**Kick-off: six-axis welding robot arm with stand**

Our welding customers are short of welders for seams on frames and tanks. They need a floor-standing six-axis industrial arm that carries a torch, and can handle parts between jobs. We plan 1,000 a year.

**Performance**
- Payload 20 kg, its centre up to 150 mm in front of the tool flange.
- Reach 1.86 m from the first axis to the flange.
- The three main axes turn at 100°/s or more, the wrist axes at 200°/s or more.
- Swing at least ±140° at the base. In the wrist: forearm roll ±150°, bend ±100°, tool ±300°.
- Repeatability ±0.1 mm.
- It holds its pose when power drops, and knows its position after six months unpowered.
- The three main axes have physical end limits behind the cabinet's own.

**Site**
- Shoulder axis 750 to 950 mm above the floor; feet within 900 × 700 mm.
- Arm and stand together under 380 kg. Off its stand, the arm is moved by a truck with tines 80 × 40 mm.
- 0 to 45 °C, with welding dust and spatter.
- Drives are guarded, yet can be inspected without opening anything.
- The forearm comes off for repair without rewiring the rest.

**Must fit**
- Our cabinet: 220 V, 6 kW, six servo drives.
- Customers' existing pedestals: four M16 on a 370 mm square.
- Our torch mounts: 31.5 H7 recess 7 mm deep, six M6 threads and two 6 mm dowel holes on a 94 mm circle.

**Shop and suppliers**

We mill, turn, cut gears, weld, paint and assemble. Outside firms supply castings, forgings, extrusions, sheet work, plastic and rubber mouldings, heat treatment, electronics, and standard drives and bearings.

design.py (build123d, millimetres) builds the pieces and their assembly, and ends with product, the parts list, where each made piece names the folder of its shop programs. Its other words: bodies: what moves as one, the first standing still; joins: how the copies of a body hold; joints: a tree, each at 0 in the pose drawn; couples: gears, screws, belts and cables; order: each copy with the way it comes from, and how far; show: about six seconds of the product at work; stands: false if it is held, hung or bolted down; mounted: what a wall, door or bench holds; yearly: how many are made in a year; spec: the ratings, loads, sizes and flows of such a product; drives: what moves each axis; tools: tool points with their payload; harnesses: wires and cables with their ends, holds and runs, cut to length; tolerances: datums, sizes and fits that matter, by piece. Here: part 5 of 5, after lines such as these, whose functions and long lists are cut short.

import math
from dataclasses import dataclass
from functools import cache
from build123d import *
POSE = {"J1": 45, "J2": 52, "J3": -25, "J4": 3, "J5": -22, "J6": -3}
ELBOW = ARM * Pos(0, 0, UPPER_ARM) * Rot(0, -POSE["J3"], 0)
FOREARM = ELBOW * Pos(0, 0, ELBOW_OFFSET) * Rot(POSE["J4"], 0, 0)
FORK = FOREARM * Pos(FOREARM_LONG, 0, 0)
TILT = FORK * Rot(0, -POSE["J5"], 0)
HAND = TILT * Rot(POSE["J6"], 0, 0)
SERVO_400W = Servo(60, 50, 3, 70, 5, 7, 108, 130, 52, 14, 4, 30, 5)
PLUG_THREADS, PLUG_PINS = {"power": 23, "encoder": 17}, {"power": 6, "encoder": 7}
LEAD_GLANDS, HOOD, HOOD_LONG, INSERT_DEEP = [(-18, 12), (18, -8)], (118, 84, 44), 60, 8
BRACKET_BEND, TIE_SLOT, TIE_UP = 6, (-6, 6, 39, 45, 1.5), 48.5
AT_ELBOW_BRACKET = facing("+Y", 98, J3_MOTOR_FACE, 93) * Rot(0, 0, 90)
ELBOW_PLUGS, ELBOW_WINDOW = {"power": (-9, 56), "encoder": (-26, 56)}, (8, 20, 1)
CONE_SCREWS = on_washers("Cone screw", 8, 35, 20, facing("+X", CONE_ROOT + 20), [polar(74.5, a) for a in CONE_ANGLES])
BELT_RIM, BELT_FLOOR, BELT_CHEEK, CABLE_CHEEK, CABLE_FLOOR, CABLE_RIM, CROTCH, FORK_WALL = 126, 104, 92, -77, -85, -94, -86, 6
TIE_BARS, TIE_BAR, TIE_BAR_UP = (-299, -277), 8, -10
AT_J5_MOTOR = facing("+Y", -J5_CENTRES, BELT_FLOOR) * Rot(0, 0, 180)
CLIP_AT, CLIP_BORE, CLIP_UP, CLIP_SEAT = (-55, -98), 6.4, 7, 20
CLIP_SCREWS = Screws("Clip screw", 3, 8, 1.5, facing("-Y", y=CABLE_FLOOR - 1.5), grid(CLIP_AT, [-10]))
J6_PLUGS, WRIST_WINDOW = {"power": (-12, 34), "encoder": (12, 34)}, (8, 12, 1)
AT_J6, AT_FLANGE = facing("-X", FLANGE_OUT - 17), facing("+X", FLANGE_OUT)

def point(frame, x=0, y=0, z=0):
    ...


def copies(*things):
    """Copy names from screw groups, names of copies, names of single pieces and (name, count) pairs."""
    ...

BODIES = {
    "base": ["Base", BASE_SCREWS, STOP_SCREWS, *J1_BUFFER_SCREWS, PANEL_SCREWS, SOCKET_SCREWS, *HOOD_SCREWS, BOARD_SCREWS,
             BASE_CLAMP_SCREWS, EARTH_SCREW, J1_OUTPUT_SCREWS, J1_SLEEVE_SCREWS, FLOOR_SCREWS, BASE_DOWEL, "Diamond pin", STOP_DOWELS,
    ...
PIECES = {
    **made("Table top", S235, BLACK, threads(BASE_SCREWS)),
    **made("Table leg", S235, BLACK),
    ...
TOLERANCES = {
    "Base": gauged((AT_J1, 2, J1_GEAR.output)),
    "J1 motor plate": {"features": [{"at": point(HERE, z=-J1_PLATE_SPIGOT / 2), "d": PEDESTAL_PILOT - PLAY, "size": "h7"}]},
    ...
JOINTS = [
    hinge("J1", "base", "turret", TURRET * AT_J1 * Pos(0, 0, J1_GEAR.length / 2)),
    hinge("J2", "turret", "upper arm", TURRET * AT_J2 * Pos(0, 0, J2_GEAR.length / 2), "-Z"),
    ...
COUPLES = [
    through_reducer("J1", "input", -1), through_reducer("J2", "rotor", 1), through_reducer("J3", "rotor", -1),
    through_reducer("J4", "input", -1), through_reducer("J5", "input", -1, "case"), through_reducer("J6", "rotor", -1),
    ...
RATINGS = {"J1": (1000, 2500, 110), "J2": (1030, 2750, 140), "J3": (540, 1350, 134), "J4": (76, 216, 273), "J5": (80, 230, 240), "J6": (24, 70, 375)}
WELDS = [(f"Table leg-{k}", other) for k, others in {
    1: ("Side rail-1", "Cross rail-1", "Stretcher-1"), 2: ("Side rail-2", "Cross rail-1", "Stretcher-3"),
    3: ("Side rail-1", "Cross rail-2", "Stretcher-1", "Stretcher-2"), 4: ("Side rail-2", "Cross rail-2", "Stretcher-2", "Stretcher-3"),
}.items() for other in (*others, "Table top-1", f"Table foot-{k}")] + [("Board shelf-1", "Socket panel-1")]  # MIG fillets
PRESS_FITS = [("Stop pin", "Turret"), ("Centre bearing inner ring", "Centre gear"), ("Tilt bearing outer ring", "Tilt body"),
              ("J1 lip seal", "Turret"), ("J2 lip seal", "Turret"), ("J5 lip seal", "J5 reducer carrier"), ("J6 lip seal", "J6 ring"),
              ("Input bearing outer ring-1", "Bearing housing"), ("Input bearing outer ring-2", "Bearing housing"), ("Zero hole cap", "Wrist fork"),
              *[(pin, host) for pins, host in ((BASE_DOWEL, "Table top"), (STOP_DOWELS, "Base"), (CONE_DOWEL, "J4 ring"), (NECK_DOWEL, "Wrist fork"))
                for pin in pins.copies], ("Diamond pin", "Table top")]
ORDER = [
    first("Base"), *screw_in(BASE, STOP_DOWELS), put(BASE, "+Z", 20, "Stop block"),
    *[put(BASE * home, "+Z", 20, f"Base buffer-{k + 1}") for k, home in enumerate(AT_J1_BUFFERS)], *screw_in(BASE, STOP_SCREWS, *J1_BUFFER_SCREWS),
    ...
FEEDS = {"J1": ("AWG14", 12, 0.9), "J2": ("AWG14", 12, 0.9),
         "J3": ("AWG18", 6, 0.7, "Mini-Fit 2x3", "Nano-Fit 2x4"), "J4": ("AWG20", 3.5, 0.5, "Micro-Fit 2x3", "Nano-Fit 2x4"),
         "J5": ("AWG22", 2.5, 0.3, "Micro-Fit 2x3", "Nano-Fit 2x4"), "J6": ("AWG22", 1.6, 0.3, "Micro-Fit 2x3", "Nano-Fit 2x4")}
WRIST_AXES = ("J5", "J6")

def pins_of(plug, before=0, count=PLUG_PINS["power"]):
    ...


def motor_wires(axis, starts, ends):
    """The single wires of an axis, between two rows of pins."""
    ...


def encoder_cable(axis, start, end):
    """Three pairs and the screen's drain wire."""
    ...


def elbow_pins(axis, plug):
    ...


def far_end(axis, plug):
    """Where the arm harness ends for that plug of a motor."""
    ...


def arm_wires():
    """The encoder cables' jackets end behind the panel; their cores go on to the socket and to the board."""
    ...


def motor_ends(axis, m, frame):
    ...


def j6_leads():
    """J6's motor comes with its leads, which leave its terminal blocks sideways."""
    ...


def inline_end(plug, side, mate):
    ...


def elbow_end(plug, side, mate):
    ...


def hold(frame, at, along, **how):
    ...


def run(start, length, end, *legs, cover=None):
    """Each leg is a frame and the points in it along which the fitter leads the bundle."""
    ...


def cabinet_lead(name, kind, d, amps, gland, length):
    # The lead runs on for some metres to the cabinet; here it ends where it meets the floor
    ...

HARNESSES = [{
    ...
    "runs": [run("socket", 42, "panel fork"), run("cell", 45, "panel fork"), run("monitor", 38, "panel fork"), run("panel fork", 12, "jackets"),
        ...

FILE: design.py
             run("J3 fork", 120, "J3 power", (ELBOW, (72, 60, 58), (98, 60, 25)), cover="sleeve"),
             run("J3 fork", 125, "J3 encoder", (ELBOW, (62, 70, 60), (80, 86, 28)), cover="sleeve"),
             run("J4 fork", 90, "J4 power", (ELBOW, (40, 66, 124)), cover="sleeve"),
             run("J4 fork", 110, "J4 encoder", (ELBOW, (28, 68, 122)), cover="sleeve")],
    "wires": arm_wires(),
    "cables": [encoder_cable(axis, ("jackets", PLUG_PINS["encoder"] * k), far_end(axis, "encoder")) for k, axis in enumerate(FEEDS)],
}, {
    "name": "Forearm harness", "after": CONE_SCREWS.copies[-1],
    "ends": {**{plug: elbow_end(plug, "+X", f"Arm harness.forearm {plug}") for plug in ELBOW_PLUGS},
             **motor_ends("J5", SERVO_400W, FORK * AT_J5_MOTOR),
             **{f"J6 {plug}": inline_end(plug, "-X", f"Wrist lead.{plug}") for plug in J6_PLUGS}},
    "holds": {"elbow tie": hold(ELBOW * AT_ELBOW_BRACKET, (-5, 0, TIE_UP), "-Y", tie="Harness bracket-1"),
              "wrist tie": hold(FORK, (sum(TIE_BARS) / 2, 0, -2), "+X", tie="Wrist fork-1"),
              "wrist fork": hold(FORK, (-264, 0, -2), "+X", body="forearm")},
    "runs": [run("power", 45, "elbow tie"), run("encoder", 34, "elbow tie"),
             run("elbow tie", 575, "wrist tie", (FOREARM, (135, 0, 0), (250, 0, 0), (450, 0, -8)), cover="braid"),
             run("wrist tie", 24, "wrist fork"), run("wrist fork", 62, "J5 power"), run("wrist fork", 63, "J5 encoder"),
             *[run("wrist fork", 87, f"J6 {plug}", (FORK, (-239, -30, -across))) for plug, (across, _) in J6_PLUGS.items()]],
    "wires": [wire for axis in WRIST_AXES for wire in motor_wires(axis, pins_of("power", elbow_pins(axis, "power")), pins_of(f"{axis} power"))],
    "cables": [encoder_cable(axis, ("encoder", elbow_pins(axis, "encoder")), (f"{axis} encoder", 0)) for axis in WRIST_AXES],
}, {
    "name": "Wrist lead", "after": CLIP_SCREWS.copies[-1],
    "ends": {**{plug: inline_end(plug, "+X", f"Forearm harness.J6 {plug}") for plug in J6_PLUGS}, **j6_leads()},
    "holds": {"plug fork": hold(FORK * Pos(-152, -64, -9) * Rot(0, 0, -30), (0, 0, 0), "+X", body="forearm"),
              **{f"clip {k + 1}": hold(FORK, (x, CABLE_FLOOR - CLIP_UP, 0), "+X", by=f"Lead clip-{k + 1}") for k, x in enumerate(CLIP_AT)},
              # A heat-stabilised tie takes the pull off the motor's lead exits.
              "motor tie": hold(TILT, (27, -35, 3.6), "-X", tie="Lead post-1"), "motor fork": hold(TILT, (19, -35, 3.6), "-X", body="tilt body")},
    "runs": [run("power", 50, "plug fork"), run("encoder", 41, "plug fork"), run("plug fork", 66, "clip 2", cover="yellow sleeve"),
             run("clip 2", 43, "clip 1", cover="yellow sleeve"),
             # A loop round the axis inside the tilt body takes J5's travel.
             run("clip 1", 280, "motor tie", (FORK, (-22, -101, 0), (0, -82, 0)),
                 (TILT, (-3, -58, 2), (-18, -45, 14), (-20, -48, 38), (6, -50, 50), (36, -48, 40), (49, -42, 20)), cover="yellow sleeve"),
             run("motor tie", 8, "motor fork"), run("motor fork", 55, "J6 power"), run("motor fork", 73, "J6 encoder")],
    "wires": motor_wires("J6", pins_of("power"), pins_of("J6 power")),
    "cables": [encoder_cable("J6", ("encoder", 0), ("J6 encoder", 0))],
},
    cabinet_lead("Motor lead", "31-core screened motor and brake cable, black", 18, 12, LEAD_GLANDS[0], 760),
    cabinet_lead("Encoder lead", "13-pair screened encoder cable, black", 13, 0.12, LEAD_GLANDS[1], 740),
]

SEAM = [(-67, -83, 22, 28, -38, -34), (-54, -76, 13, 31, -30, -25), (-40, -75, 11, 31, -24, -13), (-27, -80, 18, 28, -19, 2)]

product = {
    "name": "Six-axis industrial welding robot arm",
    "yearly": 1000,
    "pieces": PIECES,
    "bodies": {name: copies(*things) for name, things in BODIES.items()},
    "joins": [[*pair, "weld"] for pair in WELDS] + [[*copies(*pair), "press"] for pair in PRESS_FITS],
    "joints": JOINTS,
    "couples": COUPLES,
    "drives": [{"joint": axis, "by": copies(f"{axis} motor", f"{axis} rotor"), "rated": rated, "peak": peak, "speed": speed, "brake": True}
               for axis, (rated, peak, speed) in RATINGS.items()],
    "tools": [{"on": "Tool flange-1", "at": point(HAND * AT_FLANGE), "payload_kg": 20}],
    "harnesses": HARNESSES,
    "tolerances": TOLERANCES,
    "order": ORDER,
    "show": [{"move": dict(zip(POSE, SEAM[0])), "seconds": 1.5},
             *[{"move": dict(zip(POSE, angles)), "seconds": 0.7, "steady": True} for angles in SEAM[1:]],
             {"move": {"J1": 40, "J2": -45, "J3": 60, "J4": 120, "J5": 85, "J6": 280}, "seconds": 1.4},
             {"move": {axis: 0 for axis in POSE}, "seconds": 1.3}],
    "stands": False,
    "mounted": copies(("Table foot", 4), ("Floor anchor", 8)),
    # 230 kg for the arm, and an estimate of 90 kg for its table
    "spec": {"grams": 320000, "volts": 220, "watts": 6000, "celsius": [0, 45]},
}
